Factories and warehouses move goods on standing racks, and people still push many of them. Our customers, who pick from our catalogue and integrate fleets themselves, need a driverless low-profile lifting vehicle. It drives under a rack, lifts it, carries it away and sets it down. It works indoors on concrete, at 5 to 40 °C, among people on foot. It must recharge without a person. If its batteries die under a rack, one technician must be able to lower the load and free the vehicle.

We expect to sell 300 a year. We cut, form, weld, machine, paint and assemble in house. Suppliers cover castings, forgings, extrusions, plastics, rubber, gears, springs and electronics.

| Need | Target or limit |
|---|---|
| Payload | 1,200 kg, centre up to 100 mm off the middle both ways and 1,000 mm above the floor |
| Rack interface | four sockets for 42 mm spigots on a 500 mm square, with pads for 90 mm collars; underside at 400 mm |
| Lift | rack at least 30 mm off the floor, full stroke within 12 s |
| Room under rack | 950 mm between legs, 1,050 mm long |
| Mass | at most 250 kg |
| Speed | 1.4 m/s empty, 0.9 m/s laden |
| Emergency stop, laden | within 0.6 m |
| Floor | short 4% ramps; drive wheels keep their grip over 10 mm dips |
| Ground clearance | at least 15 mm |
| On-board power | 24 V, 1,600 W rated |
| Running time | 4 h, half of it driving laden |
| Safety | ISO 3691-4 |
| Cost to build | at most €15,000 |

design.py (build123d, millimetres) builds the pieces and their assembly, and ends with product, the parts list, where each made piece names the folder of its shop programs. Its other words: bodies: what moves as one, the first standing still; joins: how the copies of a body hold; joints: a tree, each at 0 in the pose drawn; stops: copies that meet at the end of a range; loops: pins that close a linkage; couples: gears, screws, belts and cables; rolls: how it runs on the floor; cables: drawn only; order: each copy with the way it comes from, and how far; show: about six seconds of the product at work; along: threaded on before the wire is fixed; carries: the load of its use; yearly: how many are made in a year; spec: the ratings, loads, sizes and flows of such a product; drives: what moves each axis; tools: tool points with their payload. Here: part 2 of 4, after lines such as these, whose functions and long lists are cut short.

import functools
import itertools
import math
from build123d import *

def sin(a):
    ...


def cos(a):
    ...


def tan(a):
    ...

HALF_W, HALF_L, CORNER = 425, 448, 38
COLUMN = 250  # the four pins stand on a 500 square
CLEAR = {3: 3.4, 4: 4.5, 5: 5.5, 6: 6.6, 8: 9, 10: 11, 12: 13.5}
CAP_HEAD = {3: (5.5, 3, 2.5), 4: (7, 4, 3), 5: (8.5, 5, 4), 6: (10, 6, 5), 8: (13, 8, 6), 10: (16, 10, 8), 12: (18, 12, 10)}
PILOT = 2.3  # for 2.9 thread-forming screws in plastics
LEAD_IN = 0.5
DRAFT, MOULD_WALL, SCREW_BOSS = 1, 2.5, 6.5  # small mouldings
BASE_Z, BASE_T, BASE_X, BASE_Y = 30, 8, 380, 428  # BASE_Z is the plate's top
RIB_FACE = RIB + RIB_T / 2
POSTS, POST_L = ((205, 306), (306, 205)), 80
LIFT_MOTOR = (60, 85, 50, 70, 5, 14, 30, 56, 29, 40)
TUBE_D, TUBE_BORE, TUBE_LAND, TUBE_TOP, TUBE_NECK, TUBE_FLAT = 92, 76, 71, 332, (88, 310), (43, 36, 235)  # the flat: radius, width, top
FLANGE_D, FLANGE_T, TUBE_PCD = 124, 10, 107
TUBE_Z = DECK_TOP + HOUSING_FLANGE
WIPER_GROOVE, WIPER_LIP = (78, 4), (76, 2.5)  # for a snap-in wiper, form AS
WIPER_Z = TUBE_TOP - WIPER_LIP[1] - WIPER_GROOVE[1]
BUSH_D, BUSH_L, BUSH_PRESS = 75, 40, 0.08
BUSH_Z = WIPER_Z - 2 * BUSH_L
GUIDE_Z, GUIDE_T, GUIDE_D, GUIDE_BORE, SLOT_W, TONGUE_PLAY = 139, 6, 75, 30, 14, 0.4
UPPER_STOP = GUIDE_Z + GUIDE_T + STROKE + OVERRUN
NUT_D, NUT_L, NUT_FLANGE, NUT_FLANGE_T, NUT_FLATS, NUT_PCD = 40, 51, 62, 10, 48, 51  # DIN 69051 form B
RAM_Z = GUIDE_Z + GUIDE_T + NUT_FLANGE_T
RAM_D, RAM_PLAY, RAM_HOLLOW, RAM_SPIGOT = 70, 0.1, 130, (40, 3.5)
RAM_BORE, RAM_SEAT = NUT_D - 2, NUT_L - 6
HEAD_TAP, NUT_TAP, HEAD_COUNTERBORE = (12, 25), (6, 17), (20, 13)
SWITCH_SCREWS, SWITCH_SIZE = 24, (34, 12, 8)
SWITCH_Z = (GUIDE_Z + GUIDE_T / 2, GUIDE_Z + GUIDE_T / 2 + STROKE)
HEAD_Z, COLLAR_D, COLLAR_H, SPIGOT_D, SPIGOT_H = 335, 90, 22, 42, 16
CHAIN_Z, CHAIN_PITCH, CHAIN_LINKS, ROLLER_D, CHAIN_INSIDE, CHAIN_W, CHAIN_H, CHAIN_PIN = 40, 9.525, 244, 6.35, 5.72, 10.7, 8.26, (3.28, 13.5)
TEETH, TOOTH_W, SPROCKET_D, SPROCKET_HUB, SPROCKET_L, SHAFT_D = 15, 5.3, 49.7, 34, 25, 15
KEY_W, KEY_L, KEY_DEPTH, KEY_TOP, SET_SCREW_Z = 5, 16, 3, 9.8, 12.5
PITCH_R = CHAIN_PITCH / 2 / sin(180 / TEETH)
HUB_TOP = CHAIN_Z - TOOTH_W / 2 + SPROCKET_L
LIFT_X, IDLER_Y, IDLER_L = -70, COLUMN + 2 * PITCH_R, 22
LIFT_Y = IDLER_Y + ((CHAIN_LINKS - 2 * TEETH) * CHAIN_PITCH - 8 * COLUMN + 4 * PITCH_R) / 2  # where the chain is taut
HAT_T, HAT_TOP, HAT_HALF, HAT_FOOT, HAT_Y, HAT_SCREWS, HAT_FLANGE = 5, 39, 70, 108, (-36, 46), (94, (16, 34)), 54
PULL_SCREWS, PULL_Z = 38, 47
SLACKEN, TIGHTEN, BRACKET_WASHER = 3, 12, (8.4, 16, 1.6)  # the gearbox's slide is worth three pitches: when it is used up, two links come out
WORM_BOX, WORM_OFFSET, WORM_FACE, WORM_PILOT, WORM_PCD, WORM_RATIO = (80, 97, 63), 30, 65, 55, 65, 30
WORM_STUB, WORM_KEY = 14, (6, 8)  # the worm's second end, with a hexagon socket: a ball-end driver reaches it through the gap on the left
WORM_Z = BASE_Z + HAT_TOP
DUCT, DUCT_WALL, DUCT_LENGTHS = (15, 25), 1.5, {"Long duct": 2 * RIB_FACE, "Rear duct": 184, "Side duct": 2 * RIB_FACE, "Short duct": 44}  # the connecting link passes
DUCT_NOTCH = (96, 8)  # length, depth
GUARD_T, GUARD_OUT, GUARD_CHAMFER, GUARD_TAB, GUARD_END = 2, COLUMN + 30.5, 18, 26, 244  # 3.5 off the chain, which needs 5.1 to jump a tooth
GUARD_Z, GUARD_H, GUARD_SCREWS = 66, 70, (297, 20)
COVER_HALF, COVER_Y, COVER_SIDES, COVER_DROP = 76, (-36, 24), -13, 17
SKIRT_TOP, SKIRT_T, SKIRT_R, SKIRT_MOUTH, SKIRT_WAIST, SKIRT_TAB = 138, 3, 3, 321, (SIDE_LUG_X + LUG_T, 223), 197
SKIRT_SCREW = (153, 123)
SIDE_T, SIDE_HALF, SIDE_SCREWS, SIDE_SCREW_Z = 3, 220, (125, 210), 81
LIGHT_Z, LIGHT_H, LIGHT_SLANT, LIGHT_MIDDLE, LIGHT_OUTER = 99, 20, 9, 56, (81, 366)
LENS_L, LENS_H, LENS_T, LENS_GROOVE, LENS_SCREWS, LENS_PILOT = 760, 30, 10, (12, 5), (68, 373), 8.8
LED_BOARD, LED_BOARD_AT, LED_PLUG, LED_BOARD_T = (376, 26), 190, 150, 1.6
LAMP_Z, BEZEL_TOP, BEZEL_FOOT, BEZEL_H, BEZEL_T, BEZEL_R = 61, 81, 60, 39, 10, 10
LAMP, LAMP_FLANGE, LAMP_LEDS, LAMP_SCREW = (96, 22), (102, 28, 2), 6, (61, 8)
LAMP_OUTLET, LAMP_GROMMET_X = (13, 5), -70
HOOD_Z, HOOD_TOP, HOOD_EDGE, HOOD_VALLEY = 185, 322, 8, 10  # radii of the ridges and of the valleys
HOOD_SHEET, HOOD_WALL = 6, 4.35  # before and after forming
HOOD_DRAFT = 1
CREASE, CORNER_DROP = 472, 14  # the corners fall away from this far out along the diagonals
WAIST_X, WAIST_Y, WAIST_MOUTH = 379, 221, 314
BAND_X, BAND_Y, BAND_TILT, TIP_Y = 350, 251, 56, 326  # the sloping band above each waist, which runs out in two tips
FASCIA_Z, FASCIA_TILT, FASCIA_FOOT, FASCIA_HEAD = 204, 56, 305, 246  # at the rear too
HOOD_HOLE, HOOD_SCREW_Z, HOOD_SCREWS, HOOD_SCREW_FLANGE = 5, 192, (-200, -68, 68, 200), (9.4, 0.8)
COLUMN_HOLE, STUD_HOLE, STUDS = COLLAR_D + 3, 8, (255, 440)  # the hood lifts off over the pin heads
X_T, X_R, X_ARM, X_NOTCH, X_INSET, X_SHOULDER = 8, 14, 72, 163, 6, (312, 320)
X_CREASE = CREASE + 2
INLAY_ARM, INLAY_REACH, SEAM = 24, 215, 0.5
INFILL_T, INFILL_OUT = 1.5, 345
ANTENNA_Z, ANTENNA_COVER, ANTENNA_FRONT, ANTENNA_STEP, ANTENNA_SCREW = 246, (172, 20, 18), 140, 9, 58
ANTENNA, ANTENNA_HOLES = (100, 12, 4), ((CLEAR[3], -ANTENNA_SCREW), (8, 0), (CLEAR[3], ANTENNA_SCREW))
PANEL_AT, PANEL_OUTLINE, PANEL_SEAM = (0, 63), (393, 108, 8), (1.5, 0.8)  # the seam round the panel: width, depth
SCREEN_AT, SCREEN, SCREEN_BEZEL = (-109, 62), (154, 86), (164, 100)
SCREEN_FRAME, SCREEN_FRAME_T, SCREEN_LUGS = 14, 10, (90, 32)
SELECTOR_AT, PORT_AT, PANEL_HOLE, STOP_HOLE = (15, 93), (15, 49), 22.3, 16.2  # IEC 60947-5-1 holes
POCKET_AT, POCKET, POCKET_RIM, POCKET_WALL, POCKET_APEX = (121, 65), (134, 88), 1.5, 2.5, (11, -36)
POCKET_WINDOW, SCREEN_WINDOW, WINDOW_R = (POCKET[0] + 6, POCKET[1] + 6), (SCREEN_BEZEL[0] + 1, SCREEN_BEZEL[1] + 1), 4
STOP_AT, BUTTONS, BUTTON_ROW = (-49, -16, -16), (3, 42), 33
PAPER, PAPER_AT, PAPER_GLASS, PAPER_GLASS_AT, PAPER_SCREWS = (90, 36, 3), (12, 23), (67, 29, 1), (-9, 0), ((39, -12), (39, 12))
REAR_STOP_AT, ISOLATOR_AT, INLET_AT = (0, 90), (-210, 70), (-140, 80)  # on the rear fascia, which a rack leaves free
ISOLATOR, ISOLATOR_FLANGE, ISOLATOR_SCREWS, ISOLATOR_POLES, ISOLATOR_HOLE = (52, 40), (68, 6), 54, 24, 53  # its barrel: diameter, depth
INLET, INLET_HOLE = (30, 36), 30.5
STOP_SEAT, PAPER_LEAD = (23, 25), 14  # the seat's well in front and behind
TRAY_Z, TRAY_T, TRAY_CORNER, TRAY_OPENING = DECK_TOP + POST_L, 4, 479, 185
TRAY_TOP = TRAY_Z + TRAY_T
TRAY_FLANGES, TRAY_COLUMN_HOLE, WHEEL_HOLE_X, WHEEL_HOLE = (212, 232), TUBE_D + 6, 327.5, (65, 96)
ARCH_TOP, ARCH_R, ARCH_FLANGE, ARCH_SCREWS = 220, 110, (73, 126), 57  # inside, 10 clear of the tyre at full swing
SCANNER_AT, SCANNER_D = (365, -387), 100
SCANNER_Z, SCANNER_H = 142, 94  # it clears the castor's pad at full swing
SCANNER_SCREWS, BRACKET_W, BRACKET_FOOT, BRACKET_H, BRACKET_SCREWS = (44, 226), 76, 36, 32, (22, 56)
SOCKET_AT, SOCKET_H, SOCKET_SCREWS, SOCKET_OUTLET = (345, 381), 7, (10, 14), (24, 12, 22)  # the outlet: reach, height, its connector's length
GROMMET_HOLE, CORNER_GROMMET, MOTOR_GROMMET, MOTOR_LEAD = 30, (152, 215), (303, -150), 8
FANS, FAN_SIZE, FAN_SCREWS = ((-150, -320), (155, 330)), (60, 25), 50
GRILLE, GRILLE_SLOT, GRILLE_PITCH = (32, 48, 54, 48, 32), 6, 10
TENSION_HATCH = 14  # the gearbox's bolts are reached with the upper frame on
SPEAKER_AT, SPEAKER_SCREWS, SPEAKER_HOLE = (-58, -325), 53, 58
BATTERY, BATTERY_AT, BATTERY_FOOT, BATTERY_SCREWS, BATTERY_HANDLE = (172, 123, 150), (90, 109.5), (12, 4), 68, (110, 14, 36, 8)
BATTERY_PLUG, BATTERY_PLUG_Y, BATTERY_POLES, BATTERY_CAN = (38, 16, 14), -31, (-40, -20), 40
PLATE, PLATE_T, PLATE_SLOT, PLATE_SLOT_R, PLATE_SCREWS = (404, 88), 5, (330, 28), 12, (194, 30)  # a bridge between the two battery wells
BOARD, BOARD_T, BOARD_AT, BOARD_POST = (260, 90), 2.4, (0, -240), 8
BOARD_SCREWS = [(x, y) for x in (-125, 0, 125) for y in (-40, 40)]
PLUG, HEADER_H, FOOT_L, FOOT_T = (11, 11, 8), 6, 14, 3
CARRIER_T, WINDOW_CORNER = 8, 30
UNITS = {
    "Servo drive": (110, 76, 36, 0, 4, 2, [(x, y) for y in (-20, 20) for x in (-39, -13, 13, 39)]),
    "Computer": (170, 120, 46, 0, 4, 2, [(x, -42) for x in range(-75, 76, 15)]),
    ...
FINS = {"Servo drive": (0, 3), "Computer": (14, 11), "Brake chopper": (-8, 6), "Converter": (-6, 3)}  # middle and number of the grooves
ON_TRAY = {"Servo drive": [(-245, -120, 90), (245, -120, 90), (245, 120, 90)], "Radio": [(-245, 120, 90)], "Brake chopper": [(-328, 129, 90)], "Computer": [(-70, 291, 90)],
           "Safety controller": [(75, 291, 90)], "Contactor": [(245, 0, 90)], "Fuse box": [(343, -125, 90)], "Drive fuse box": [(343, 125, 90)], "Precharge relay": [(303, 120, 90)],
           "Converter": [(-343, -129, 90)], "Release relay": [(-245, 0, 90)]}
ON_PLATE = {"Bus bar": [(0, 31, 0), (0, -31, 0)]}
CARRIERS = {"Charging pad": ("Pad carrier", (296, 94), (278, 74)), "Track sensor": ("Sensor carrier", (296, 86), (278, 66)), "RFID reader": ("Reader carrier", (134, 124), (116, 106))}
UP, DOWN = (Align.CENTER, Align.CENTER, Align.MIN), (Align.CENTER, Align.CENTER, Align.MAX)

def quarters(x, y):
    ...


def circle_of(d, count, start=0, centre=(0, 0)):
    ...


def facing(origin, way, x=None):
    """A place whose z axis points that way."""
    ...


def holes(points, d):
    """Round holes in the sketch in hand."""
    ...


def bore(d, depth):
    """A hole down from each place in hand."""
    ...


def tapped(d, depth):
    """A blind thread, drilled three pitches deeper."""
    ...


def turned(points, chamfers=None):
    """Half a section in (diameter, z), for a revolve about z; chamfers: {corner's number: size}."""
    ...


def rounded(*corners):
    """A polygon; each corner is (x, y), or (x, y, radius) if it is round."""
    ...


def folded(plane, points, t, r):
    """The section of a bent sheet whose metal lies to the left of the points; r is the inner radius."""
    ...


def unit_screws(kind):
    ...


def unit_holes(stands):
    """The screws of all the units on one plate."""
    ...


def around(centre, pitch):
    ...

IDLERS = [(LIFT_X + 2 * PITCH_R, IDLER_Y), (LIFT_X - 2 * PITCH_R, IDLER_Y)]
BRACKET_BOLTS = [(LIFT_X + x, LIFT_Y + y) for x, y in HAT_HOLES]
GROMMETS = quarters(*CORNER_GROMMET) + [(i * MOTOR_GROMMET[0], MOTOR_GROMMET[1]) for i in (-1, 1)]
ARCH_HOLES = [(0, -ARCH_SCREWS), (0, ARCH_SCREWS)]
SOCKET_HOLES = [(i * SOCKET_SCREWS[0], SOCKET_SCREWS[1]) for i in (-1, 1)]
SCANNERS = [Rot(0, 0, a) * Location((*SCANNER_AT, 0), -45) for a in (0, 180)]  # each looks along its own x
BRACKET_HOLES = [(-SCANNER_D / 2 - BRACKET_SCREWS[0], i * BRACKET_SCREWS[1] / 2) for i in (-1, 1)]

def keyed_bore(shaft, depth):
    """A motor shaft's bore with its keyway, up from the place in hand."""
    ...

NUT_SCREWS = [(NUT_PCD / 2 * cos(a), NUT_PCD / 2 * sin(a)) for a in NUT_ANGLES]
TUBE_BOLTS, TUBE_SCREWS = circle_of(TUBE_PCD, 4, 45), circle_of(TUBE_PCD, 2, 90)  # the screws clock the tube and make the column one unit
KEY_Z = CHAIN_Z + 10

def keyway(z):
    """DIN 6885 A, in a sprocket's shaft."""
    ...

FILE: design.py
def make_ram():
    d, top, (spigot, high) = RAM_D - RAM_PLAY, HEAD_Z - RAM_Z, RAM_SPIGOT
    with BuildPart() as ram:
        revolve(turned([(0, RAM_HOLLOW), (RAM_BORE, RAM_HOLLOW), (RAM_BORE, RAM_SEAT), (NUT_D, RAM_SEAT), (NUT_D, 0), (d, 0), (d, top), (spigot - 0.04, top),
                        (spigot - 0.04, top + high), (0, top + high)], {4: LEAD_IN, 5: 1, 6: 1.5, 8: LEAD_IN}))
        with Locations((0, 0, top + high)):
            tapped(*HEAD_TAP)
        with Locations(*[facing((x, y, 0), (0, 0, -1)) for x, y in NUT_SCREWS]):
            tapped(*NUT_TAP)
    return ram.part


def make_column_tube():
    top, neck, floor, stop, seat = (z - TUBE_Z for z in (TUBE_TOP, TUBE_NECK[1], WIPER_Z, UPPER_STOP, BUSH_Z))
    (groove, wide), lip, (flat, across, end) = WIPER_GROOVE, WIPER_LIP[0], TUBE_FLAT
    with BuildPart() as tube:
        revolve(turned([(TUBE_BORE, 0), (FLANGE_D, 0), (FLANGE_D, FLANGE_T), (TUBE_D, FLANGE_T), (TUBE_D, neck), (TUBE_NECK[0], neck), (TUBE_NECK[0], top), (lip, top), (lip, floor + wide),
                        (groove, floor + wide), (groove, floor), (BUSH_D, floor), (BUSH_D, seat), (TUBE_LAND, seat), (TUBE_LAND, stop), (TUBE_BORE, stop)],
                       {0: LEAD_IN, 1: LEAD_IN, 4: LEAD_IN, 6: 1, 7: LEAD_IN}))
        with BuildSketch(Plane.YZ.offset(flat)):  # seat of the switches
            RectangleRounded(across, 2 * (end - TUBE_Z), 8)
        extrude(amount=FLANGE_D, mode=Mode.SUBTRACT)
        with BuildSketch(Plane.YZ):
            SlotCenterPoint((0, 0), (0, stop), SLOT_W)
        extrude(amount=TUBE_D, mode=Mode.SUBTRACT)
        for d, spots in ((8, TUBE_BOLTS), (5, TUBE_SCREWS)):
            with Locations(*[(x, y, FLANGE_T) for x, y in spots]):
                bore(CLEAR[d], FLANGE_T)
        with Locations(*[facing((flat, i * SWITCH_SCREWS / 2, z - TUBE_Z), (1, 0, 0)) for i in (-1, 1) for z in SWITCH_Z]):
            bore(3, flat / 2)
    return tube.part


def make_ram_bush():
    with BuildPart() as bush:
        revolve(turned([(RAM_D, 0), (BUSH_D + BUSH_PRESS, 0), (BUSH_D + BUSH_PRESS, BUSH_L), (RAM_D, BUSH_L)], {1: LEAD_IN, 2: LEAD_IN}))
    return bush.part


def make_wiper():
    """As fitted, its lip spread by the ram."""
    d, wide = WIPER_GROOVE
    with BuildPart() as wiper:
        revolve(turned([(72, 0), (d, 0), (d, wide), (75, wide), (71, 7), (RAM_D - RAM_PLAY, 7), (72, 3)]))
    return wiper.part


def make_pin_head():
    top, (pilot, deep), (wide, sunk) = COLLAR_H + SPIGOT_H, RAM_SPIGOT, HEAD_COUNTERBORE
    with BuildPart() as head:
        revolve(turned([(CLEAR[12], deep + 0.5), (pilot, deep + 0.5), (pilot, 0), (COLLAR_D, 0), (COLLAR_D, COLLAR_H), (SPIGOT_D, COLLAR_H), (SPIGOT_D, top), (wide, top),
                        (wide, top - sunk), (CLEAR[12], top - sunk)], {2: LEAD_IN, 3: 1, 4: 1, 6: 1.5, 7: LEAD_IN}))
    return head.part


def make_lift_switch():
    with BuildPart() as switch:
        with BuildSketch():
            RectangleRounded(*SWITCH_SIZE[:2], 2)
            holes([(i * SWITCH_SCREWS / 2, 0) for i in (-1, 1)], CLEAR[3])
        extrude(amount=SWITCH_SIZE[2])
    return switch.part


# ---------------------------------------------------------------- lift drive
def chain_run():
    """Round the loop: each wheel's middle, its hand, the heading at which the chain meets it, its wrap and the pitches run until then."""
    a, b = IDLERS
    wheels = [((-COLUMN, -COLUMN), 1, 270, 90), ((COLUMN, -COLUMN), 1, 0, 90), ((COLUMN, COLUMN), 1, 90, 90), (a, -1, 180, 90), ((LIFT_X, LIFT_Y), 1, 90, 180),
              (b, -1, 270, 90), ((-COLUMN, COLUMN), 1, 180, 90)]
    out, run = [], 0
    for (at, hand, heading, wrap), (following, *_) in zip(wheels, wheels[1:] + wheels[:1]):
        out.append((at, hand, heading, wrap, run))
        on = heading + hand * wrap
        run += wrap / 360 * TEETH + ((following[0] - at[0]) * cos(on) + (following[1] - at[1]) * sin(on)) / CHAIN_PITCH
    return out


def chain_point(s):
    (x, y), hand, heading, wrap, run = [w for w in chain_run() if w[4] <= s + 1e-9][-1]
    turn = min((s - run) * 360 / TEETH, wrap)
    on, straight = heading + hand * turn, (s - run - turn / 360 * TEETH) * CHAIN_PITCH
    return (x + hand * PITCH_R * sin(on) + straight * cos(on), y - hand * PITCH_R * cos(on) + straight * sin(on))


def wheel_turn(k):
    """How wheel k of the loop is turned, so that a tooth gap meets a roller."""
    _, hand, heading, _, run = chain_run()[k]
    return heading - hand * 90 + hand * (math.ceil(run) - run) * 360 / TEETH


def make_chain():
    with BuildPart() as chain:
        with BuildSketch(Plane.XY.offset(-CHAIN_W / 2)):
            for side, mode in ((-1, Mode.ADD), (1, Mode.SUBTRACT)):
                with BuildLine():
                    ends = []
                    for at, hand, heading, wrap, _ in chain_run():
                        r = hand * PITCH_R - side * CHAIN_H / 2
                        ends.append([(at[0] + r * sin(heading + hand * wrap * f), at[1] - r * cos(heading + hand * wrap * f)) for f in (0, 0.5, 1)])
                    for arc, following in zip(ends, ends[1:] + ends[:1]):
                        ThreePointArc(*arc)
                        Line(arc[-1], following[0])
                make_face(mode=mode)
        extrude(amount=CHAIN_W)
        Box(2 * HALF_L, 2 * HALF_L, CHAIN_INSIDE, mode=Mode.SUBTRACT)
        with Locations(*[chain_point(s) for s in range(CHAIN_LINKS)]):
            Cylinder(ROLLER_D / 2, CHAIN_INSIDE + 1)
        with Locations(*[chain_point(s) for s in range(CHAIN_LINKS)]):
            Cylinder(CHAIN_PIN[0] / 2, CHAIN_PIN[1])
    return chain.part


@functools.cache
def sprocket_teeth():
    """ISO 606 teeth about z, a gap pointing along +x."""
    seat, flank, t = 0.505 * ROLLER_D, 0.12 * ROLLER_D * (TEETH + 2), 70 - 45 / TEETH
    end = (PITCH_R - seat * cos(t), seat * sin(t))
    centre = Vector(PITCH_R - (seat + flank) * cos(t), (seat + flank) * sin(t))
    on, tip = [centre + Vector(flank, 0).rotate(Axis.Z, a - t) for a in (11, 22)]
    with BuildPart() as teeth:
        with BuildSketch(mode=Mode.PRIVATE) as gap:
            with BuildLine():
                ThreePointArc(end, (PITCH_R - seat, 0), (end[0], -end[1]))
                ThreePointArc((end[0], -end[1]), (on.X, -on.Y), (tip.X, -tip.Y))
                Line((tip.X, -tip.Y), tip)
                ThreePointArc(tip, on, end)
            make_face()
        with BuildSketch():
            Circle(SPROCKET_D / 2)
            with PolarLocations(0, TEETH):
                add(gap.sketch, mode=Mode.SUBTRACT)
        extrude(amount=TOOTH_W / 2, both=True)
    return teeth.part


def make_sprocket():
    with BuildPart() as sprocket:
        add(sprocket_teeth())
        Cylinder(SPROCKET_HUB / 2, HUB_TOP - CHAIN_Z, align=UP)
        Hole(SHAFT_D / 2)
        Box(KEY_TOP, KEY_W, 3 * SPROCKET_L, align=(Align.MIN, Align.CENTER, Align.CENTER), mode=Mode.SUBTRACT)
        with Locations(facing((SPROCKET_HUB / 2, 0, SET_SCREW_Z), (1, 0, 0))):
            bore(5, SPROCKET_HUB / 2)
    return sprocket.part


def make_idler_wheel():
    with BuildPart() as wheel:
        add(sprocket_teeth())
        Cylinder(16, 10)
        Hole(9.05)
    return wheel.part


def make_idler_hub():
    with BuildPart() as hub:
        Cylinder(9, IDLER_L, align=UP)
        with Locations((0, 0, 0), (0, 0, CHAIN_Z - BASE_Z + 5.5)):
            Cylinder(10.5, CHAIN_Z - BASE_Z - 5.5, align=UP)
        Hole(4.1)
    return hub.part


PULL_PLACES = [facing((i * PULL_SCREWS, HAT_Y[1], PULL_Z - BASE_Z), (0, 1, 0)) for i in (-1, 1)]


def make_gearbox_bracket():
    """A hat section; two screws in its rear flange draw it along its slots to tension the chain."""
    under, bend = HAT_TOP - HAT_T, HAT_Y[1] - 2 * HAT_T
    line = [(-HAT_FOOT, 0), (HAT_T - HAT_HALF, 0), (HAT_T - HAT_HALF, under), (HAT_HALF - HAT_T, under), (HAT_HALF - HAT_T, 0), (HAT_FOOT, 0)]
    with BuildPart() as hat:
        extrude(folded(Plane.XZ.offset(-HAT_Y[0]), line, HAT_T, HAT_T), amount=HAT_Y[1] - HAT_Y[0], dir=(0, 1, 0))
        with Locations((0, bend - 1, 0)):  # the flange, with its reliefs
            Box(2 * (HAT_FLANGE + HAT_T), HAT_HALF, HAT_TOP, align=(Align.CENTER, Align.MIN, Align.MIN), mode=Mode.SUBTRACT)
        extrude(folded(Plane.YZ, [(0, under), (HAT_Y[1] - HAT_T, under), (HAT_Y[1] - HAT_T, 3)], HAT_T, HAT_T), amount=HAT_FLANGE, both=True)
        with Locations(*PULL_PLACES):
            bore(6, HAT_T)
        with BuildSketch():
            x, (near, far) = HAT_SCREWS
            with Locations(*[(i * x, (near - TIGHTEN + far + SLACKEN) / 2) for i in (-1, 1)]):  # two bolts in each
                SlotCenterToCenter(far + SLACKEN - near + TIGHTEN, CLEAR[8], rotation=90)
            Circle(WORM_PILOT / 2 + 0.15)
            with Locations(*circle_of(WORM_PCD, 4, 45)):
                Circle(CLEAR[6] / 2)
        extrude(amount=HAT_TOP, mode=Mode.SUBTRACT)
    return hat.part


def make_duct(kind):
    """Carries and covers a straight run of the chain."""
    with BuildPart() as duct:
        with BuildSketch():
            RectangleRounded(*DUCT, 2 * DUCT_WALL)
            RectangleRounded(*[v - 2 * DUCT_WALL for v in DUCT], DUCT_WALL, mode=Mode.SUBTRACT)
        extrude(amount=DUCT_LENGTHS[kind])
    return duct.part


def make_side_duct():
    """Notched where a drive motor swings down over it."""
    length, depth = DUCT_NOTCH
    with BuildPart() as duct:
        add(make_duct("Side duct"))
        with Locations((0, DUCT[1] / 2, DUCT_LENGTHS["Side duct"] / 2)):
            Box(DUCT[0], 2 * depth, length, mode=Mode.SUBTRACT)
    return duct.part


def make_sprocket_guard():
    """Shuts a screw's sprocket in, from the long rib round to behind the deck lug; it is turned over for the other hand. The origin is over the vehicle's middle."""
    line = [(RIB_FACE, GUARD_OUT + GUARD_TAB), (RIB_FACE, GUARD_OUT), (GUARD_OUT - GUARD_CHAMFER, GUARD_OUT), (GUARD_OUT, GUARD_OUT - GUARD_CHAMFER), (GUARD_OUT, GUARD_END)]
    with BuildPart() as guard:
        extrude(folded(Plane.XY, line, GUARD_T, GUARD_T), amount=GUARD_H / 2, both=True)
        with Locations(*GUARD_FIXINGS):
            bore(CLEAR[5], GUARD_T)
    return guard.part


def make_idler_cover():
    """Lies on the idlers' hubs, under their bolts."""
    with BuildPart() as cover:
        extrude(folded(Plane.YZ, [(COVER_Y[0], -COVER_DROP), (COVER_Y[0], 0), (COVER_Y[1], 0)], GUARD_T, GUARD_T), amount=COVER_HALF - GUARD_T - 1, both=True)
        line = [(-COVER_HALF, -COVER_DROP), (-COVER_HALF, 0), (COVER_HALF, 0), (COVER_HALF, -COVER_DROP)]
        extrude(folded(Plane.XZ.offset(-COVER_SIDES), line, GUARD_T, GUARD_T), amount=COVER_Y[1] - COVER_SIDES, dir=(0, 1, 0))
        with Locations(*[(x - LIFT_X, 0, GUARD_T) for x, _ in IDLERS]):
            bore(CLEAR[8], GUARD_T)
    return cover.part


GUARD_FIXINGS = [facing((RIB_FACE + GUARD_T, GUARD_SCREWS[0], i * GUARD_SCREWS[1]), (1, 0, 0)) for i in (-1, 1)]
WORM_END = WORM_FACE + WORM_BOX[0] / 2
WORM_AXIS = facing((WORM_FACE, -WORM_OFFSET, WORM_BOX[2] / 2), (-1, 0, 0), (0, 0, 1))  # the motor's flange


def make_worm_gear_case():
    square, _, pilot, pcd, screw, *_ = LIFT_MOTOR
    with BuildPart() as case:
        with BuildSketch():
            with Locations((0, (WORM_BOX[0] - WORM_BOX[1]) / 2)):
                RectangleRounded(*WORM_BOX[:2], 8)
        extrude(amount=WORM_BOX[2])
        Cylinder(WORM_PILOT / 2, 3, align=DOWN)
        with Locations(WORM_AXIS):
            Box(square, square, 12, align=UP)
            Cylinder(24, WORM_FACE - 30, align=UP)
            Cylinder(pilot / 2, 3.5, align=UP, mode=Mode.SUBTRACT)
            Cylinder(12.05, WORM_FACE + 30.1, align=UP, mode=Mode.SUBTRACT)
            Cylinder(WORM_STUB / 2 + 0.05, WORM_END, align=UP, mode=Mode.SUBTRACT)
            with Locations(*circle_of(pcd, 4, 45)):
                Cylinder(screw / 2, 12, align=UP, mode=Mode.SUBTRACT)
        with Locations((0, 0, WORM_BOX[2] / 2)):
            Cylinder(19, 24.2, mode=Mode.SUBTRACT)
            Hole(10.05, WORM_BOX[2] / 2 + 3)
        with Locations(*[facing((x, y, 0), (0, 0, -1)) for x, y in circle_of(WORM_PCD, 4, 45)]):
            bore(6, 13)
    return case.part


def make_worm_gear_wheel():
    end, step, mid = CHAIN_Z - 3 - WORM_Z, HUB_TOP - WORM_Z, WORM_BOX[2] / 2
    with BuildPart() as wheel:
        revolve(turned([(0, end), (SHAFT_D, end), (SHAFT_D, step), (20, step), (20, mid - 12), (35.6, mid - 12), (35.6, mid + 12), (20, mid + 12), (20, 2 * mid), (0, 2 * mid)], {1: LEAD_IN}))
        add(keyway(KEY_Z - WORM_Z), mode=Mode.SUBTRACT)
    return wheel.part


def make_worm():
    with BuildPart() as worm:
        with Locations((0, 0, 4)):
            Cylinder(12, WORM_FACE + 26, align=UP)
            Cylinder(WORM_STUB / 2, WORM_END - 4, align=UP)
            keyed_bore(LIFT_MOTOR[5], LIFT_MOTOR[6] - 4)
        hexagon(WORM_KEY[0], WORM_END, -WORM_KEY[1], Mode.SUBTRACT)
    return worm.part


# ---------------------------------------------------------------- upper frame and electrics
def lean(z):
    """How far the hood's walls have drawn in at that height."""
    return (z - HOOD_Z) * tan(HOOD_DRAFT)


def on_scanners(points, z=0):
    return [(at * Pos(x, y, z)).position for at in SCANNERS for x, y in points]


SPEAKER_HOLES, BOARD_HOLES = around(SPEAKER_AT, SPEAKER_SCREWS), [(BOARD_AT[0] + x, BOARD_AT[1] + y) for x, y in BOARD_SCREWS]
TRAY_TAPS = {3: SPEAKER_HOLES + BOARD_HOLES, 4: unit_holes(ON_TRAY) + [p for at in FANS for p in around(at, FAN_SCREWS)]
             + quarters(*PLATE_SCREWS) + quarters(WHEEL_HOLE_X, ARCH_SCREWS) + [(p.X, p.Y) for p in on_scanners(BRACKET_HOLES)]}
PLATE_TAPS = {4: unit_holes(ON_PLATE)}
# The sixteen screws along the hood's rim, on its outer face
HOOD_FIXINGS = [Rot(0, 0, a) * facing((u, lean(HOOD_SCREW_Z) - out, HOOD_SCREW_Z), (0, -cos(HOOD_DRAFT), sin(HOOD_DRAFT)), (1, 0, 0))
                for a, out in ((0, HALF_L), (90, WAIST_X), (180, HALF_L), (270, WAIST_X)) for u in HOOD_SCREWS]


def make_upper_frame():
    """A tray with four flanges turned down, to which the hood is screwed; its walls spring to take up the tolerance. z is the height above the floor."""
    reach = [out - HOOD_WALL - TRAY_T - 0.05 for out in (WAIST_X, HALF_L)]
    with BuildPart() as tray:
        with BuildSketch(Plane.XY.offset(TRAY_Z)):
            Rectangle(*[2 * (v - lean(TRAY_Z) - TRAY_T - 1) for v in reach])
            Rectangle(2 * TRAY_CORNER, 2 * TRAY_CORNER, rotation=45, mode=Mode.INTERSECT)
        extrude(amount=TRAY_T)
        for plane, v, half in zip((Plane.XZ, Plane.YZ), reach, TRAY_FLANGES):
            line = [(i * (v - lean(z)), z) for i, z in ((-1, HOOD_Z + 0.5), (-1, TRAY_Z), (1, TRAY_Z), (1, HOOD_Z + 0.5))]
            extrude(folded(plane, line, TRAY_T, TRAY_T), amount=half, both=True)
        with BuildSketch(Plane.XY.offset(TRAY_Z)):
            RectangleRounded(2 * TRAY_OPENING, 2 * TRAY_OPENING, 8)  # the batteries come out this way
            with Locations((-WHEEL_HOLE_X, 0), (WHEEL_HOLE_X, 0)):
                RectangleRounded(*WHEEL_HOLE, 2)
            for d, spots in [(TRAY_COLUMN_HOLE, quarters(COLUMN, COLUMN)), (CLEAR[8], [p for at in POSTS for p in quarters(*at)]), (GROMMET_HOLE, GROMMETS),
                             (TENSION_HATCH, BRACKET_BOLTS), (SPEAKER_HOLE, [SPEAKER_AT]), *TRAY_TAPS.items()]:
                with Locations(*spots):
                    Circle(d / 2)
            for k, length in enumerate(GRILLE, -(len(GRILLE) // 2)):
                with Locations(*[(x, y + k * GRILLE_PITCH) for x, y in FANS]):
                    SlotOverall(length, GRILLE_SLOT)
        extrude(amount=TRAY_T, mode=Mode.SUBTRACT)
        with Locations(*HOOD_FIXINGS):
            bore(4, HOOD_WALL + TRAY_T + 1)
    return tray.part


def arch_form(wall):
    """The room over a tyre, with a wall so thick round it; z = 0 lies on the upper frame."""
    with BuildPart() as form:
        with BuildSketch():
            RectangleRounded(*[v + 2 * wall for v in WHEEL_HOLE], 2 + wall)
        extrude(amount=ARCH_TOP - TRAY_TOP + 2 * MOULD_WALL, taper=DRAFT)
        with Locations((0, 0, ARCH_TOP - TRAY_TOP - ARCH_R)):
            Cylinder(ARCH_R + wall, ARCH_FLANGE[0], rotation=(0, 90, 0), mode=Mode.INTERSECT)
        fillet(form.faces().filter_by(GeomType.CYLINDER).sort_by(SortBy.AREA)[-1].edges(), 1 + wall)
    return form.part


def make_wheel_arch():
    """Bedded in sealant over a wheel's hole, it keeps what the tyre throws up out of the electrics."""
    with BuildPart() as arch:
        with BuildSketch():
            RectangleRounded(*ARCH_FLANGE, 6)
            holes(ARCH_HOLES, CLEAR[4])
        extrude(amount=MOULD_WALL)
        add(arch_form(MOULD_WALL))
        add(arch_form(0), mode=Mode.SUBTRACT)
    return arch.part


def make_electronics_plate():
    with BuildPart() as plate:
        with BuildSketch():
            RectangleRounded(*PLATE, 6)
            RectangleRounded(*PLATE_SLOT, PLATE_SLOT_R, mode=Mode.SUBTRACT)
            holes(quarters(*PLATE_SCREWS), CLEAR[4])
            for d, spots in PLATE_TAPS.items():
                holes(spots, d)
        extrude(amount=PLATE_T)
    return plate.part


def make_edge_guard():
    with BuildPart() as guard:
        with BuildSketch(Plane.XY.offset(-1.5)):
            RectangleRounded(PLATE_SLOT[0] + 8, PLATE_SLOT[1] + 8, PLATE_SLOT_R + 4)
            RectangleRounded(PLATE_SLOT[0] - 3, PLATE_SLOT[1] - 3, PLATE_SLOT_R - 1.5, mode=Mode.SUBTRACT)
        extrude(amount=PLATE_T + 3)
        with BuildSketch():
            Rectangle(*PLATE)
            RectangleRounded(*PLATE_SLOT, PLATE_SLOT_R, mode=Mode.SUBTRACT)
        extrude(amount=PLATE_T, mode=Mode.SUBTRACT)
    return guard.part


def make_scanner_bracket():
    """In the scanner's own plan; z = 0 lies on the upper frame."""
    face = -SCANNER_D / 2
    with BuildPart() as bracket:
        extrude(folded(Plane.XZ, [(face - BRACKET_FOOT, 0), (face, 0), (face, BRACKET_H)], TRAY_T, TRAY_T), amount=BRACKET_W / 2, both=True)
        with Locations(*[(x, y, TRAY_T) for x, y in BRACKET_HOLES]):
            bore(CLEAR[4], TRAY_T)
        with Locations(*[facing((face, i * SCANNER_SCREWS[0] / 2, SCANNER_SCREWS[1] - TRAY_TOP), (1, 0, 0)) for i in (-1, 1)]):
            bore(CLEAR[5], TRAY_T)
    return bracket.part


SCANNER_PLUG = (-36, 0, SCANNER_H)


def make_scanner():
    """It hangs upside down, its window in the gap."""
    r, body = SCANNER_D / 2, HOOD_Z + 1 - SCANNER_Z
    with BuildPart() as scanner:
        with BuildSketch(Plane.XZ):
            with BuildLine():
                Polyline((r - 17, body), (0, body), (0, 0), (r - 3, 0), (r - 3, 7), (r - 4, 7))
                ThreePointArc((r - 4, 7), (r - 7, 28), (r - 17, body))
            make_face()
        revolve()
        with BuildSketch(Plane.XY.offset(body)) as plan:
            Rectangle(r, SCANNER_D, align=(Align.MAX, Align.CENTER))
            fillet(plan.vertices().group_by(Axis.X)[0], 6)
            Circle(r)
        extrude(amount=SCANNER_H - body)
        with Locations(SCANNER_PLUG):
            Box(*PLUG, align=UP)
        with Locations(*[facing((-r, i * SCANNER_SCREWS[0] / 2, SCANNER_SCREWS[1] - SCANNER_Z), (-1, 0, 0)) for i in (-1, 1)]):
            bore(5, 10)
    return scanner.part


def make_battery():
    """It lifts out by its handle once its two plugs are pulled; its foot is on the +y side."""
    (length, width, high), (span, wide, rise, bar) = BATTERY, BATTERY_HANDLE
    with BuildPart() as battery:
        with BuildSketch():
            RectangleRounded(length, width, 8)
        extrude(amount=high)
        fillet(battery.edges().group_by(Axis.Z)[-1], 3)
        with BuildSketch():
            with Locations((0, (width + BATTERY_FOOT[0]) / 2)):
                Rectangle(2 * BATTERY_SCREWS + 20, BATTERY_FOOT[0])
                holes([(-BATTERY_SCREWS, 0), (BATTERY_SCREWS, 0)], CLEAR[5])
        extrude(amount=BATTERY_FOOT[1])
        extrude(folded(Plane.XZ, [(-span / 2, high), (-span / 2, high + rise - bar), (span / 2, high + rise - bar), (span / 2, high)], bar, bar), amount=wide / 2, both=True)
        for x, size in ((sum(BATTERY_POLES) / 2, BATTERY_PLUG), (BATTERY_CAN, PLUG)):
            with Locations((x, BATTERY_PLUG_Y, high)):
                Box(*size, align=UP)
    return battery.part


def make_carrier(kind):
    """Holds a floor unit in the middle of its window in the base."""
    _, size, screws = CARRIERS[kind]
    with BuildPart() as carrier:
        with BuildSketch():
            RectangleRounded(*size, 6)
            RectangleRounded(*[v + 1 for v in UNITS[kind][:2]], 3, mode=Mode.SUBTRACT)
            holes(around((0, 0), screws), CLEAR[5])
            holes(unit_screws(kind), 5)
        extrude(amount=CARRIER_T)
    return carrier.part


def make_unit(kind):
    """A bought unit in its case, with a foot at each end and keyed plugs on top."""
    length, width, high, below, screw, _, plugs = UNITS[kind]
    with BuildPart() as unit:
        with BuildSketch(Plane.XY.offset(-below)):
            RectangleRounded(length, width, 3)
        extrude(amount=high + below)
        chamfer(unit.edges().group_by(Axis.Z)[-1], 1.5)
        with BuildSketch():
            RectangleRounded(length + 2 * FOOT_L, width, 3)
            holes(unit_screws(kind), CLEAR[screw])
        extrude(amount=FOOT_T)
        if kind in FINS:
            with Locations((0, FINS[kind][0], high)):
                with GridLocations(0, 7, 1, FINS[kind][1]):
                    Box(length, 4, 12, mode=Mode.SUBTRACT)
        with Locations(*[(x, y, high) for x, y in plugs]):
            Box(*PLUG, align=UP)
    return unit.part


def make_fan():
    size, high = FAN_SIZE
    with BuildPart() as fan:
        with BuildSketch():
            RectangleRounded(size, size, 4)
            holes([(0, 0)], size - 3)
            holes(around((0, 0), FAN_SCREWS), 4.3)
        extrude(amount=high)
        Cylinder(15.5, high - 1, align=UP)
        Box(size - 1, 4, 3, align=UP)
        with Locations((0, 0, high / 2)):
            with PolarLocations(21, 7):
                Box(13, 20, 1.2, rotation=(45, 0, 0))
    return fan.part


def make_speaker():
    with BuildPart() as speaker:
        with BuildSketch():
            RectangleRounded(66, 66, 6)
            holes([(0, 0)], 56)
            holes(around((0, 0), SPEAKER_SCREWS), 3.6)
        extrude(amount=2)
        revolve(turned([(0, 12), (20, 16), (56, 1), (61, 1), (45, 21), (45, 35), (0, 35)]))
    return speaker.part

def make_vehicle_board():
    with BuildPart() as board:
        with BuildSketch():
            RectangleRounded(*BOARD, 3)
            holes(BOARD_SCREWS, 3.2)
        extrude(amount=BOARD_T)
    return board.part


def make_service_socket():
    """Its lead leaves along +x."""
    reach, high, _ = SOCKET_OUTLET
    with BuildPart() as socket:
        with BuildSketch():
            with Locations((4, 6)):
                RectangleRounded(40, 28, 4)
            holes(SOCKET_HOLES, CLEAR[4])
        extrude(amount=FOOT_T)
        Cylinder(8, SOCKET_H, align=UP)
        with Locations((reach, 0, 0)):
            Box(12, 14, high + 7, align=(Align.MAX, Align.CENTER, Align.MIN))
    return socket.part


def make_service_connector():
    length = SOCKET_OUTLET[2]
    with BuildPart() as connector:
        revolve(turned([(0, 0), (13, 0), (13, 10), (10, 10), (10, length), (0, length)], {2: 1, 4: 1.5}))
    return connector.part


def make_service_plug():
    with BuildPart() as plug:
        Cylinder(8, 26, align=UP)
        fillet(plug.edges().group_by(Axis.Z)[-1], 2)
    return plug.part


# ---------------------------------------------------------------- skirts and lights, drawn for the front: y is the height, z points outward
def light_windows(play=0):
    """The three strips, about their own height."""
    (a, b), m, h, s = LIGHT_OUTER, LIGHT_MIDDLE, LIGHT_H / 2, LIGHT_SLANT
    with BuildSketch() as windows:
        Polygon((a, -h), (b, -h), (b - s, h), (a + s, h), align=None)
        mirror(about=Plane.YZ)
        Polygon((s - m, -h), (m - s, -h), (m, h), (-m, h), align=None)
        fillet(windows.vertices(), 1)
        if play:
            offset(amount=-play)
    return windows.sketch


CLINCH_HOLE, CLINCH_PLACES = 8.7, [facing((i * SKIRT_WAIST[0], -SIDE_SCREWS[1], SIDE_SCREW_Z), (i, 0, 0)) for i in (-1, 1)]


def make_skirt():
    """In place on the vehicle, at the front."""
    half = [(SKIRT_WAIST[0], -SKIRT_TAB), (SKIRT_WAIST[0], -SKIRT_WAIST[1]), (HALF_W, -SKIRT_MOUTH), (HALF_W, CORNER - HALF_L), (HALF_W - CORNER, -HALF_L)]
    with BuildPart() as skirt:
        extrude(folded(Plane.XY.offset(BASE_Z), [(-x, y) for x, y in half] + half[::-1], SKIRT_T, SKIRT_R), amount=SKIRT_TOP - BASE_Z, dir=(0, 0, 1))
        with BuildSketch(Plane.XZ.offset(HALF_L)):
            with Locations((0, LIGHT_Z)):
                add(light_windows())
            for d, (x, z) in ((CLEAR[5], SKIRT_SCREW), (CLEAR[3], (LAMP_SCREW[0], LAMP_Z + LAMP_SCREW[1])), (LAMP_OUTLET[0] + 1, (0, LAMP_Z))):
                with Locations(*{(-x, z), (x, z)}):
                    Circle(d / 2)
        extrude(amount=-SKIRT_T, mode=Mode.SUBTRACT)
        with Locations(*CLINCH_PLACES):
            bore(CLINCH_HOLE, SKIRT_T)
    return skirt.part


def make_side_plate():
    with BuildPart() as plate:
        with BuildSketch():
            with Locations((0, (BASE_Z + SKIRT_TOP) / 2)):
                RectangleRounded(2 * SIDE_HALF, SKIRT_TOP - BASE_Z, 2)
            holes([(i * y, SIDE_SCREW_Z) for i in (-1, 1) for y in SIDE_SCREWS], CLEAR[6])
        extrude(amount=SIDE_T)
    return plate.part


LENS_GROOVES = [(0, 2 * LENS_SCREWS[0] - 12)] + [(i * sum(LENS_SCREWS) / 2, LENS_SCREWS[1] - LENS_SCREWS[0] - 12) for i in (-1, 1)]


def make_light_lens():
    """z = 0 lies on the inside of the skirt."""
    with BuildPart() as lens:
        Box(LENS_L, LENS_H, LENS_T, align=DOWN)
        extrude(light_windows(0.3), amount=SKIRT_T, dir=(0, 0, 1))
        with BuildSketch(Plane.XY.offset(-LENS_T)):  # room for the LEDs
            for x, length in LENS_GROOVES:
                with Locations((x, 0)):
                    SlotOverall(length, LENS_GROOVE[0])
        extrude(amount=LENS_GROOVE[1], mode=Mode.SUBTRACT)
        with Locations(*[facing((i * x, 0, -LENS_T), (0, 0, -1)) for i in (-1, 1) for x in LENS_SCREWS]):
            bore(PILOT, LENS_PILOT)
    return lens.part


def make_led_board():
    with BuildPart() as board:
        with BuildSketch():
            RectangleRounded(*LED_BOARD, 2)
            holes([(x - LED_BOARD_AT, 0) for x in LENS_SCREWS], 3.2)
        extrude(amount=LED_BOARD_T)
    return board.part


def bezel_form(inset):
    with BuildPart() as form:
        with BuildSketch() as outline:
            Polygon((-BEZEL_FOOT, -BEZEL_H / 2), (BEZEL_FOOT, -BEZEL_H / 2), (BEZEL_TOP, BEZEL_H / 2), (-BEZEL_TOP, BEZEL_H / 2), align=None)
            fillet(outline.vertices(), BEZEL_R)
            if inset:
                offset(amount=-inset)
        extrude(amount=BEZEL_T - inset, taper=DRAFT)
        chamfer(form.edges().group_by(Axis.Z)[-1], 3 - 0.6 * inset)
    return form.part


def make_lamp_bezel():
    """A shell, open at the back; the collar round its window clamps the lamp's flange to the skirt."""
    front, window = BEZEL_T - MOULD_WALL, [v + 0.8 for v in LAMP]
    with BuildPart() as bezel:
        add(bezel_form(0))
        add(bezel_form(MOULD_WALL), mode=Mode.SUBTRACT)
        with BuildSketch(Plane.XY.offset(front)):
            SlotOverall(window[0] + 3.6, window[1] + 3.6)
        extrude(amount=LAMP_FLANGE[2] - front, taper=DRAFT)
        with BuildSketch(Plane.XY.offset(LAMP_FLANGE[2])):
            SlotOverall(*window)
        extrude(amount=BEZEL_T, taper=DRAFT, mode=Mode.SUBTRACT)
        with Locations(*[(i * LAMP_SCREW[0], LAMP_SCREW[1], 0) for i in (-1, 1)]):
            Cone(SCREW_BOSS / 2, SCREW_BOSS / 2 + front * tan(DRAFT), front, align=UP)
            Cylinder(PILOT / 2, BEZEL_T - 1.5, align=UP, mode=Mode.SUBTRACT)
    return bezel.part


def make_flash_lamp():
    with BuildPart() as lamp:
        with BuildSketch():
            SlotOverall(*LAMP_FLANGE[:2])
        extrude(amount=LAMP_FLANGE[2])
        with BuildSketch():
            SlotOverall(*LAMP)
        extrude(amount=BEZEL_T)
        with Locations((0, 0, BEZEL_T)):
            with GridLocations(14, 0, LAMP_LEDS, 1):
                Cone(3, 6, 4, align=DOWN, mode=Mode.SUBTRACT)  # a reflector for each LED
        Cylinder(LAMP_OUTLET[0] / 2, LAMP_OUTLET[1], align=DOWN)  # it leads the cable through the skirt
    return lamp.part


# ---------------------------------------------------------------- hood, in place on the vehicle
FASCIA = Plane((0, lean(FASCIA_Z) - HALF_L, FASCIA_Z), x_dir=(1, 0, 0), z_dir=(0, -sin(FASCIA_TILT), cos(FASCIA_TILT)))
REAR_FASCIA = Rot(0, 0, 180) * FASCIA.location
REAR_STOP_PLACE, ISOLATOR_PLACE, INLET_PLACE = (REAR_FASCIA * Pos(at) for at in (REAR_STOP_AT, ISOLATOR_AT, INLET_AT))
ISOLATOR_FIXINGS = [ISOLATOR_PLACE * Pos(at) for at in around((0, 0), ISOLATOR_SCREWS)]
ANTENNAS = [Rot(0, 0, a) * facing((0, lean(ANTENNA_Z) - WAIST_X, ANTENNA_Z), (0, -cos(HOOD_DRAFT), sin(HOOD_DRAFT)), (1, 0, 0)) for a in (270, 90)]
STUD_PLACES = [(s * cos(a), s * sin(a)) for s in STUDS for a in range(45, 360, 90)]


def wall(a, b):
    """A drafted wall on the line a to b of the rim, facing to its right."""
    run = (Vector(b) - Vector(a)).normalized()
    return Plane((*a, HOOD_Z), z_dir=(run.Y * cos(HOOD_DRAFT), -run.X * cos(HOOD_DRAFT), sin(HOOD_DRAFT)))


def flips(plane, xs=(1, -1), ys=(1, -1)):
    at, way = plane.origin, plane.z_dir
    return [Plane((at.X * i, at.Y * j, at.Z), z_dir=(way.X * i, way.Y * j, way.Z)) for i in xs for j in ys]


def hewn(planes, keep):
    """A block cut to these planes, each moved in by the radius of the hood's edges. A recess is rounded where its last two planes meet the first."""
    def lies_on(edge, some):
        return any(all(abs(plane.to_local_coords(edge @ f).Z + HOOD_EDGE) < 0.001 for f in (0, 1)) for plane in some)
    with BuildPart() as block:
        with Locations((0, 0, HOOD_Z + 50)):
            Box(1100, 1100, 260)
        for plane in planes:
            split(bisect_by=plane.offset(-HOOD_EDGE), keep=keep)
        if keep == Keep.TOP:
            fillet([e for e in block.edges() if lies_on(e, planes[:1]) and lies_on(e, planes[-2:])], HOOD_VALLEY + HOOD_EDGE)
    return block.part


@functools.cache
def hood_core():
    corner = Plane((CREASE * cos(45), CREASE * sin(45), HOOD_TOP), z_dir=(sin(CORNER_DROP) * cos(45), sin(CORNER_DROP) * sin(45), cos(CORNER_DROP)))
    outside = [Plane.XY.offset(HOOD_TOP), *flips(corner), *flips(wall((HALF_W, 0), (HALF_W, 1)), ys=(1,)), *flips(wall((1, HALF_L), (0, HALF_L)), xs=(1,)),
               *flips(wall((HALF_W, HALF_L - CORNER), (HALF_W - CORNER, HALF_L)))]
    waist = [wall((WAIST_X, 0), (WAIST_X, 1)), *flips(wall((WAIST_X, WAIST_Y), (HALF_W, WAIST_MOUTH)), xs=(1,))]
    scoop = [Plane((BAND_X, 0, HOOD_TOP), z_dir=(sin(BAND_TILT), 0, cos(BAND_TILT))), *flips(wall((BAND_X + lean(HOOD_TOP), BAND_Y), (HALF_W, TIP_Y)), xs=(1,))]
    head = HALF_L - lean(FASCIA_Z) - (HOOD_TOP - FASCIA_Z) / tan(FASCIA_TILT) + lean(HOOD_TOP)
    fascia = [*flips(FASCIA, xs=(1,), ys=(-1,)), *flips(wall((FASCIA_FOOT, HALF_L), (FASCIA_HEAD, head)), ys=(1,))]
    with BuildPart() as core:
        add(hewn(outside, Keep.BOTTOM))
        for planes in (waist, scoop, fascia):
            recess = hewn(planes, Keep.TOP)
            add([recess, recess.rotate(Axis.Z, 180)], mode=Mode.SUBTRACT)
    return core.part


@functools.cache
def hood_form(inset):
    """The hood as one solid with rounded edges, so far inside its outer face."""
    with BuildPart() as form:
        add(hood_core())
        offset(amount=HOOD_EDGE - inset, kind=Kind.ARC)
    return form.part


def make_hood():
    with BuildPart() as hood:
        add(hood_form(0))
        add(hood_form(HOOD_WALL), mode=Mode.SUBTRACT)
        split(bisect_by=Plane.XY.offset(HOOD_Z))
        with BuildSketch(Plane.XY.offset(HOOD_TOP)):
            with Locations(*quarters(COLUMN, COLUMN)):
                Circle(COLUMN_HOLE / 2)
            with Locations(*STUD_PLACES):
                Circle(STUD_HOLE / 2)
        extrude(amount=6, both=True, mode=Mode.SUBTRACT)
        with BuildSketch(FASCIA):
            with Locations(SCREEN_AT):
                RectangleRounded(*SCREEN_WINDOW, WINDOW_R)
            with Locations(POCKET_AT):
                RectangleRounded(*POCKET_WINDOW, WINDOW_R)
            with Locations(SELECTOR_AT, PORT_AT):
                Circle(PANEL_HOLE / 2)
        extrude(amount=6, both=True, mode=Mode.SUBTRACT)
        with BuildSketch(FASCIA):
            (w, h, r), (seam, deep) = PANEL_OUTLINE, PANEL_SEAM
            with Locations(PANEL_AT):
                RectangleRounded(w + seam, h + seam, r + seam / 2)
                RectangleRounded(w - seam, h - seam, r - seam / 2, mode=Mode.SUBTRACT)
        extrude(amount=deep, both=True, mode=Mode.SUBTRACT)
        for d, places in ((STOP_HOLE, [REAR_STOP_PLACE]), (ISOLATOR_HOLE, [ISOLATOR_PLACE]), (CLEAR[4], ISOLATOR_FIXINGS), (INLET_HOLE, [INLET_PLACE]), (HOOD_HOLE, HOOD_FIXINGS)):
            with Locations(*[at * Pos(0, 0, 1) for at in places]):
                bore(d, 7)
        for d, x in ANTENNA_HOLES:
            with Locations(*[at * Pos(x, 0, 1) for at in ANTENNAS]):
                bore(d, 7)
    return hood.part


def inner_x(grow):
    with BuildSketch() as cross:
        for a in (45, -45):
            Rectangle(2 * (INLAY_REACH + grow), 2 * (INLAY_ARM + grow), rotation=a)
        fillet(cross.vertices(), 5)
    return cross.sketch


def make_x_top():
    """z = 0 lies on the hood."""
    tangent = X_R * tan(CORNER_DROP / 2)
    flat, start = X_CREASE - tangent, X_CREASE + tangent * cos(CORNER_DROP)
    x, y, c = HALF_W - X_INSET, HALF_L - X_INSET, CORNER - X_INSET * (2 - math.sqrt(2))
    tip = [(x, X_SHOULDER[1]), (x, y - c), (x - c, y), (X_SHOULDER[0], y)]
    with BuildPart() as wing:  # one dropped corner, along x
        with BuildSketch(Plane.YZ.offset(flat)) as root:
            Rectangle(2 * X_ARM, X_T, align=(Align.CENTER, Align.MIN))
        revolve(axis=Axis((flat, 0, -X_R), (0, 1, 0)), revolution_arc=CORNER_DROP)
        with BuildSketch(Plane((start, 0, -tangent * sin(CORNER_DROP)), x_dir=(cos(CORNER_DROP), 0, -sin(CORNER_DROP)), z_dir=(sin(CORNER_DROP), 0, cos(CORNER_DROP)))) as leaf:
            Polygon((0, -X_ARM), *[(((u + v) * cos(45) - start) / cos(CORNER_DROP), (v - u) * cos(45)) for u, v in tip], (0, X_ARM), align=None)
            fillet(leaf.vertices().filter_by(lambda p: p.X > 1), 8)
        extrude(amount=X_T)
    with BuildPart() as top:
        add(wing.part.rotate(Axis.Z, 45))
        mirror(about=Plane.YZ)
        mirror(about=Plane.XZ)
        with BuildSketch():
            for a in (45, -45):
                Rectangle(2 * flat, 2 * X_ARM, rotation=a)
            Rectangle(2 * X_NOTCH, 2 * X_NOTCH)
            add(inner_x(SEAM), mode=Mode.SUBTRACT)
            holes(quarters(COLUMN, COLUMN), COLUMN_HOLE)
        extrude(amount=X_T)
    return top.part


def make_x_inlay():
    with BuildPart() as inlay:
        extrude(inner_x(0), amount=X_T)
    return inlay.part


def make_infill():
    near, edge = X_NOTCH + 2 * SEAM, (X_ARM + 2 * SEAM) / cos(45)
    with BuildPart() as infill:
        with BuildSketch() as plan:
            Polygon((near, edge - near), (INFILL_OUT, edge - INFILL_OUT), (INFILL_OUT, INFILL_OUT - edge), (near, near - edge), align=None)
            fillet(plan.vertices(), 2)
        extrude(amount=INFILL_T)
    return infill.part


def cover_form(inset):
    """A raised middle on a lower step at each end."""
    length, high, proud = ANTENNA_COVER
    foot, front, step = length / 2 - inset, ANTENNA_FRONT / 2 - inset, ANTENNA_STEP - inset
    half = [(foot, 0), (foot - 2, step, 6 - inset), (front + 3, step, 1.5 + inset), (front, proud - inset, 6 - inset)]
    with BuildPart() as form:
        with BuildSketch(Plane.XZ):
            add(rounded(*half, *[(-x, *rest) for x, *rest in half[::-1]]))
        extrude(amount=high, both=True)
        with BuildSketch():
            Rectangle(2 * length, high - 2 * inset)
        extrude(amount=proud, taper=DRAFT, mode=Mode.INTERSECT)
        if not inset:
            fillet(form.edges().filter_by(lambda e: abs(e.center().Y) > high / 4 and e.center().Z > 0.1), 2.5)
    return form.part


def make_antenna_cover():
    with BuildPart() as cover:
        add(cover_form(0))
        with BuildPart(mode=Mode.SUBTRACT):
            add(cover_form(MOULD_WALL))
            with Locations((-ANTENNA_SCREW, 0), (ANTENNA_SCREW, 0)):
                Cone(SCREW_BOSS / 2, SCREW_BOSS / 2 + ANTENNA_COVER[2] * tan(DRAFT), ANTENNA_COVER[2], align=UP, mode=Mode.SUBTRACT)
                Cone(PILOT / 2 + 0.05, PILOT / 2 - 0.1, ANTENNA_COVER[2] - 3, align=UP)
    return cover.part


def make_antenna():
    with BuildPart() as antenna:
        Box(*ANTENNA, align=DOWN)
        Cylinder(2.5, ANTENNA[2] + 6, align=DOWN)
    return antenna.part


# ---------------------------------------------------------------- control panel: z = 0 is the face of the fascia
def make_screen_frame():
    """A U that is bonded behind the fascia and takes the screen's screws."""
    w, h = SCREEN_WINDOW
    with BuildPart() as frame:
        with BuildSketch() as plan:
            with Locations((0, 8 - h / 2)):
                Rectangle(w + 2 * SCREEN_FRAME, h - 8 + SCREEN_FRAME, align=(Align.CENTER, Align.MIN))
            Rectangle(w, h, mode=Mode.SUBTRACT)
            fillet(plan.vertices(), 2)
            holes(quarters(*SCREEN_LUGS), PILOT)
        extrude(amount=SCREEN_FRAME_T)
    return frame.part


SCREEN_PLUG = (0, 10, -33)


def make_screen_case():
    seat = -HOOD_WALL - SCREEN_FRAME_T
    with BuildPart() as case:
        with BuildSketch(Plane.XY.offset(-1)):
            RectangleRounded(*SCREEN_BEZEL, 4)
        extrude(amount=-11)
        with Locations((0, 8, -12)):
            Box(SCREEN_BEZEL[0] - 8, SCREEN_BEZEL[1] - 30, 13, align=DOWN)
        with BuildSketch(Plane.XY.offset(seat)):
            with Locations((0, -SCREEN_LUGS[1] + 4), (0, SCREEN_LUGS[1] - 4)):
                RectangleRounded(2 * SCREEN_LUGS[0] + 10, 18, 3)
            holes(quarters(*SCREEN_LUGS), CLEAR[3])
        extrude(amount=-2)
        with Locations(SCREEN_PLUG):
            Box(*PLUG, align=UP)
        with Locations((0, 0, -1)):
            Box(*SCREEN, 3, align=DOWN, mode=Mode.SUBTRACT)
    return case.part


def make_screen_glass():
    with BuildPart() as glass:
        Box(*SCREEN, 2.5, align=UP)
    return glass.part


POCKET_LIP, (APEX_V, APEX_W) = POCKET[1] / 2, POCKET_APEX
POCKET_FLOOR = Plane((0, -POCKET_LIP, 0), x_dir=(1, 0, 0), z_dir=(0, -APEX_W, APEX_V + POCKET_LIP))
POCKET_BACK = Plane((0, APEX_V, APEX_W), x_dir=(1, 0, 0), z_dir=(0, APEX_W, POCKET_LIP - APEX_V))


def drafted(d, high):
    """A round that is d across on z = 0 and widens from there, upward or downward."""
    with BuildPart() as cone:
        with BuildSketch():
            Circle(d / 2)
        extrude(amount=high, taper=-DRAFT)
    return cone.part


def pocket_hollow():
    """The room in front of the desk."""
    (w, h), (x, y, seat) = POCKET, STOP_AT
    with BuildPart() as hollow:
        with BuildSketch(Plane.XY.offset(POCKET_RIM)):
            Rectangle(w, h)
        extrude(amount=2 * APEX_W, taper=DRAFT)
        for plane in (POCKET_FLOOR, POCKET_BACK):
            split(bisect_by=plane)
        with Locations(STOP_AT):
            add(drafted(STOP_SEAT[1] + 2 * POCKET_WALL, APEX_W), mode=Mode.SUBTRACT)
            add(drafted(STOP_SEAT[0], -seat))
            Cylinder(STOP_HOLE / 2, POCKET_WALL, align=DOWN)
    return hollow.part


def pocket_moulding():
    """A sunk desk: the start and stop buttons on its floor, the e-paper on its back wall, the emergency stop on a seat of its own."""
    x, y, seat = STOP_AT
    with BuildPart() as pocket:
        with BuildSketch():
            RectangleRounded(POCKET_WINDOW[0] - 0.8, POCKET_WINDOW[1] - 0.8, WINDOW_R)
        extrude(amount=1.5 * APEX_W, taper=DRAFT)
        for plane in (POCKET_FLOOR, POCKET_BACK):
            split(bisect_by=plane.offset(-POCKET_WALL))
        with BuildSketch():
            RectangleRounded(POCKET[0] + 12, POCKET[1] + 12, 5)
        extrude(amount=POCKET_RIM)
        with Locations((x, y, seat - POCKET_WALL)):
            add(drafted(STOP_SEAT[0] + 2 * POCKET_WALL, POCKET_WALL - seat))
            add(drafted(STOP_SEAT[1], APEX_W), mode=Mode.SUBTRACT)
        add(pocket_hollow(), mode=Mode.SUBTRACT)
    return pocket.part


BUTTON_HOLES, PAPER_HOLE = [POCKET_FLOOR.location * Pos(u, BUTTON_ROW) for u in BUTTONS], POCKET_BACK.location * Pos(PAPER_AT)
PAPER_FIXINGS = [PAPER_HOLE * Pos(at) for at in PAPER_SCREWS]


def make_button_pocket():
    with BuildPart() as pocket:
        add(pocket_moulding())
        for d, places in ((PANEL_HOLE, BUTTON_HOLES), (PAPER_LEAD, [PAPER_HOLE]), (CLEAR[3], PAPER_FIXINGS)):
            with Locations(*places):
                bore(d, POCKET_WALL + 1)
    return pocket.part


def make_e_paper():
    with BuildPart() as paper:
        with BuildSketch():
            RectangleRounded(*PAPER[:2], 2)
            holes(PAPER_SCREWS, CLEAR[3])
        extrude(amount=PAPER[2])
        with Locations((*PAPER_GLASS_AT, PAPER[2])):
            Box(*PAPER_GLASS, align=DOWN, mode=Mode.SUBTRACT)
        Cylinder(5, 8, align=DOWN)
    return paper.part


def make_e_paper_glass():
    with BuildPart() as glass:
        Box(*PAPER_GLASS, align=DOWN)
    return glass.part


def make_panel_body(barrel, depth, head, high, well, travel=0):
    """The fixed part of a button, switch or socket: a head on the panel and a threaded barrel through it."""
    with BuildPart() as body:
        Cylinder(head / 2, high, align=UP)
        chamfer(body.edges().group_by(Axis.Z)[-1], min(1.5, high / 3))
        Cylinder(barrel / 2, depth, align=DOWN)
        with Locations((0, 0, high)):
            bore(well, 5 + travel)
    return body.part


def make_push_button():
    with BuildPart() as button:
        Cylinder(10, 6, align=UP)
        fillet(button.edges().group_by(Axis.Z)[-1], 1)
    return button.part


def make_stop_head():
    with BuildPart() as head:
        with Locations((0, 0, 13)):
            Cylinder(16, 14, align=UP)
        fillet(head.edges().group_by(Axis.Z)[-1], 4)
        with Locations((0, 0, 2)):
            Cylinder(6, 12, align=UP)
        with Locations((0, 0, 27)):  # the eye that shows whether it is latched
            bore(7, 1)
    return head.part


def make_selector_handle():
    with BuildPart() as handle:
        Cylinder(11, 6, align=UP)
        with BuildSketch():
            SlotOverall(22, 6, rotation=90)
        extrude(amount=22)
        fillet(handle.edges().group_by(Axis.Z)[-1], 2)
    return handle.part


def make_port_cap():
    with BuildPart() as cap:
        Cylinder(13, 7, align=UP)
        fillet(cap.edges().group_by(Axis.Z)[-1], 2.9)
    return cap.part


def make_isolator_body():
    """A padlock through the ear on its flange holds the handle off; its terminals are at the back."""
    (barrel, depth), (flange, t) = ISOLATOR, ISOLATOR_FLANGE
    with BuildPart() as body:
        with BuildSketch():
            RectangleRounded(flange, flange, 7)
            holes(around((0, 0), ISOLATOR_SCREWS), CLEAR[4])
        extrude(amount=t)
        Cylinder(barrel / 2, depth, align=DOWN)
        with Locations((0, 0, t)):
            bore(20.1, 10)
        with Locations((0, 0, t - 9.9)):  # the contact cam's chamber
            bore(28.2, 3.2)
        with BuildSketch(Plane.XZ.offset(4.5)):
            add(rounded((22, t), (flange / 2, t), (flange / 2, t + 20, 4), (22, t + 20, 4)))
            holes([(28, t + 13)], 7)
        extrude(amount=4)
    return body.part


def make_isolator_handle():
    with BuildPart() as handle:
        with Locations((0, 0, 0.5)):
            Cylinder(10, 10.5, align=DOWN)
            Cylinder(21, 6, align=UP)
        with Locations((0, 0, -10)):  # the contact cam, which holds it in
            Cylinder(14, 3, align=DOWN)
        with BuildSketch(Plane.YZ):
            add(rounded((-21, 2), (34, 2), (34, 24, 6), (-21, 24, 10)))
            holes([(28, 13)], 7)
        extrude(amount=4, both=True)
    return handle.part


def make_inlet_cap():
    with BuildPart() as cap:
        Cylinder(17, 9, align=UP)
        fillet(cap.edges().group_by(Axis.Z)[-1], 2)
    return cap.part


# ---------------------------------------------------------------- standard parts
def hexagon(flats, start, amount, mode=Mode.ADD):
    with BuildSketch(Plane.XY.offset(start), mode=Mode.PRIVATE) as six:
        RegularPolygon(flats / 2, 6, major_radius=False)
    extrude(six.sketch, amount=amount, mode=mode)


@functools.cache
def make_cap_screw(d, length):
    head, high, key = CAP_HEAD[d]
    with BuildPart() as screw:
        revolve(turned([(0, -length), (d, -length), (d, 0), (head, 0), (head, high), (0, high)], {1: min(0.6, 0.12 * d), 4: 0.1 * d}))
        hexagon(key, high, -0.55 * high, Mode.SUBTRACT)
    return screw.part


def domed(d, length, head, high, key, point):
    with BuildPart() as screw:
        with BuildSketch(Plane.XZ):
            with BuildLine():
                Polyline((0.2 * head, high), (0, high), (0, -length), (d / 2 - point[0], -length), (d / 2, point[1] - length), (d / 2, 0), (head / 2, 0), (head / 2, 0.15 * high))
                ThreePointArc((head / 2, 0.15 * high), (0.38 * head, 0.68 * high), (0.2 * head, high))
            make_face()
        revolve()
        hexagon(key, high, -0.6 * high, Mode.SUBTRACT)
    return screw.part
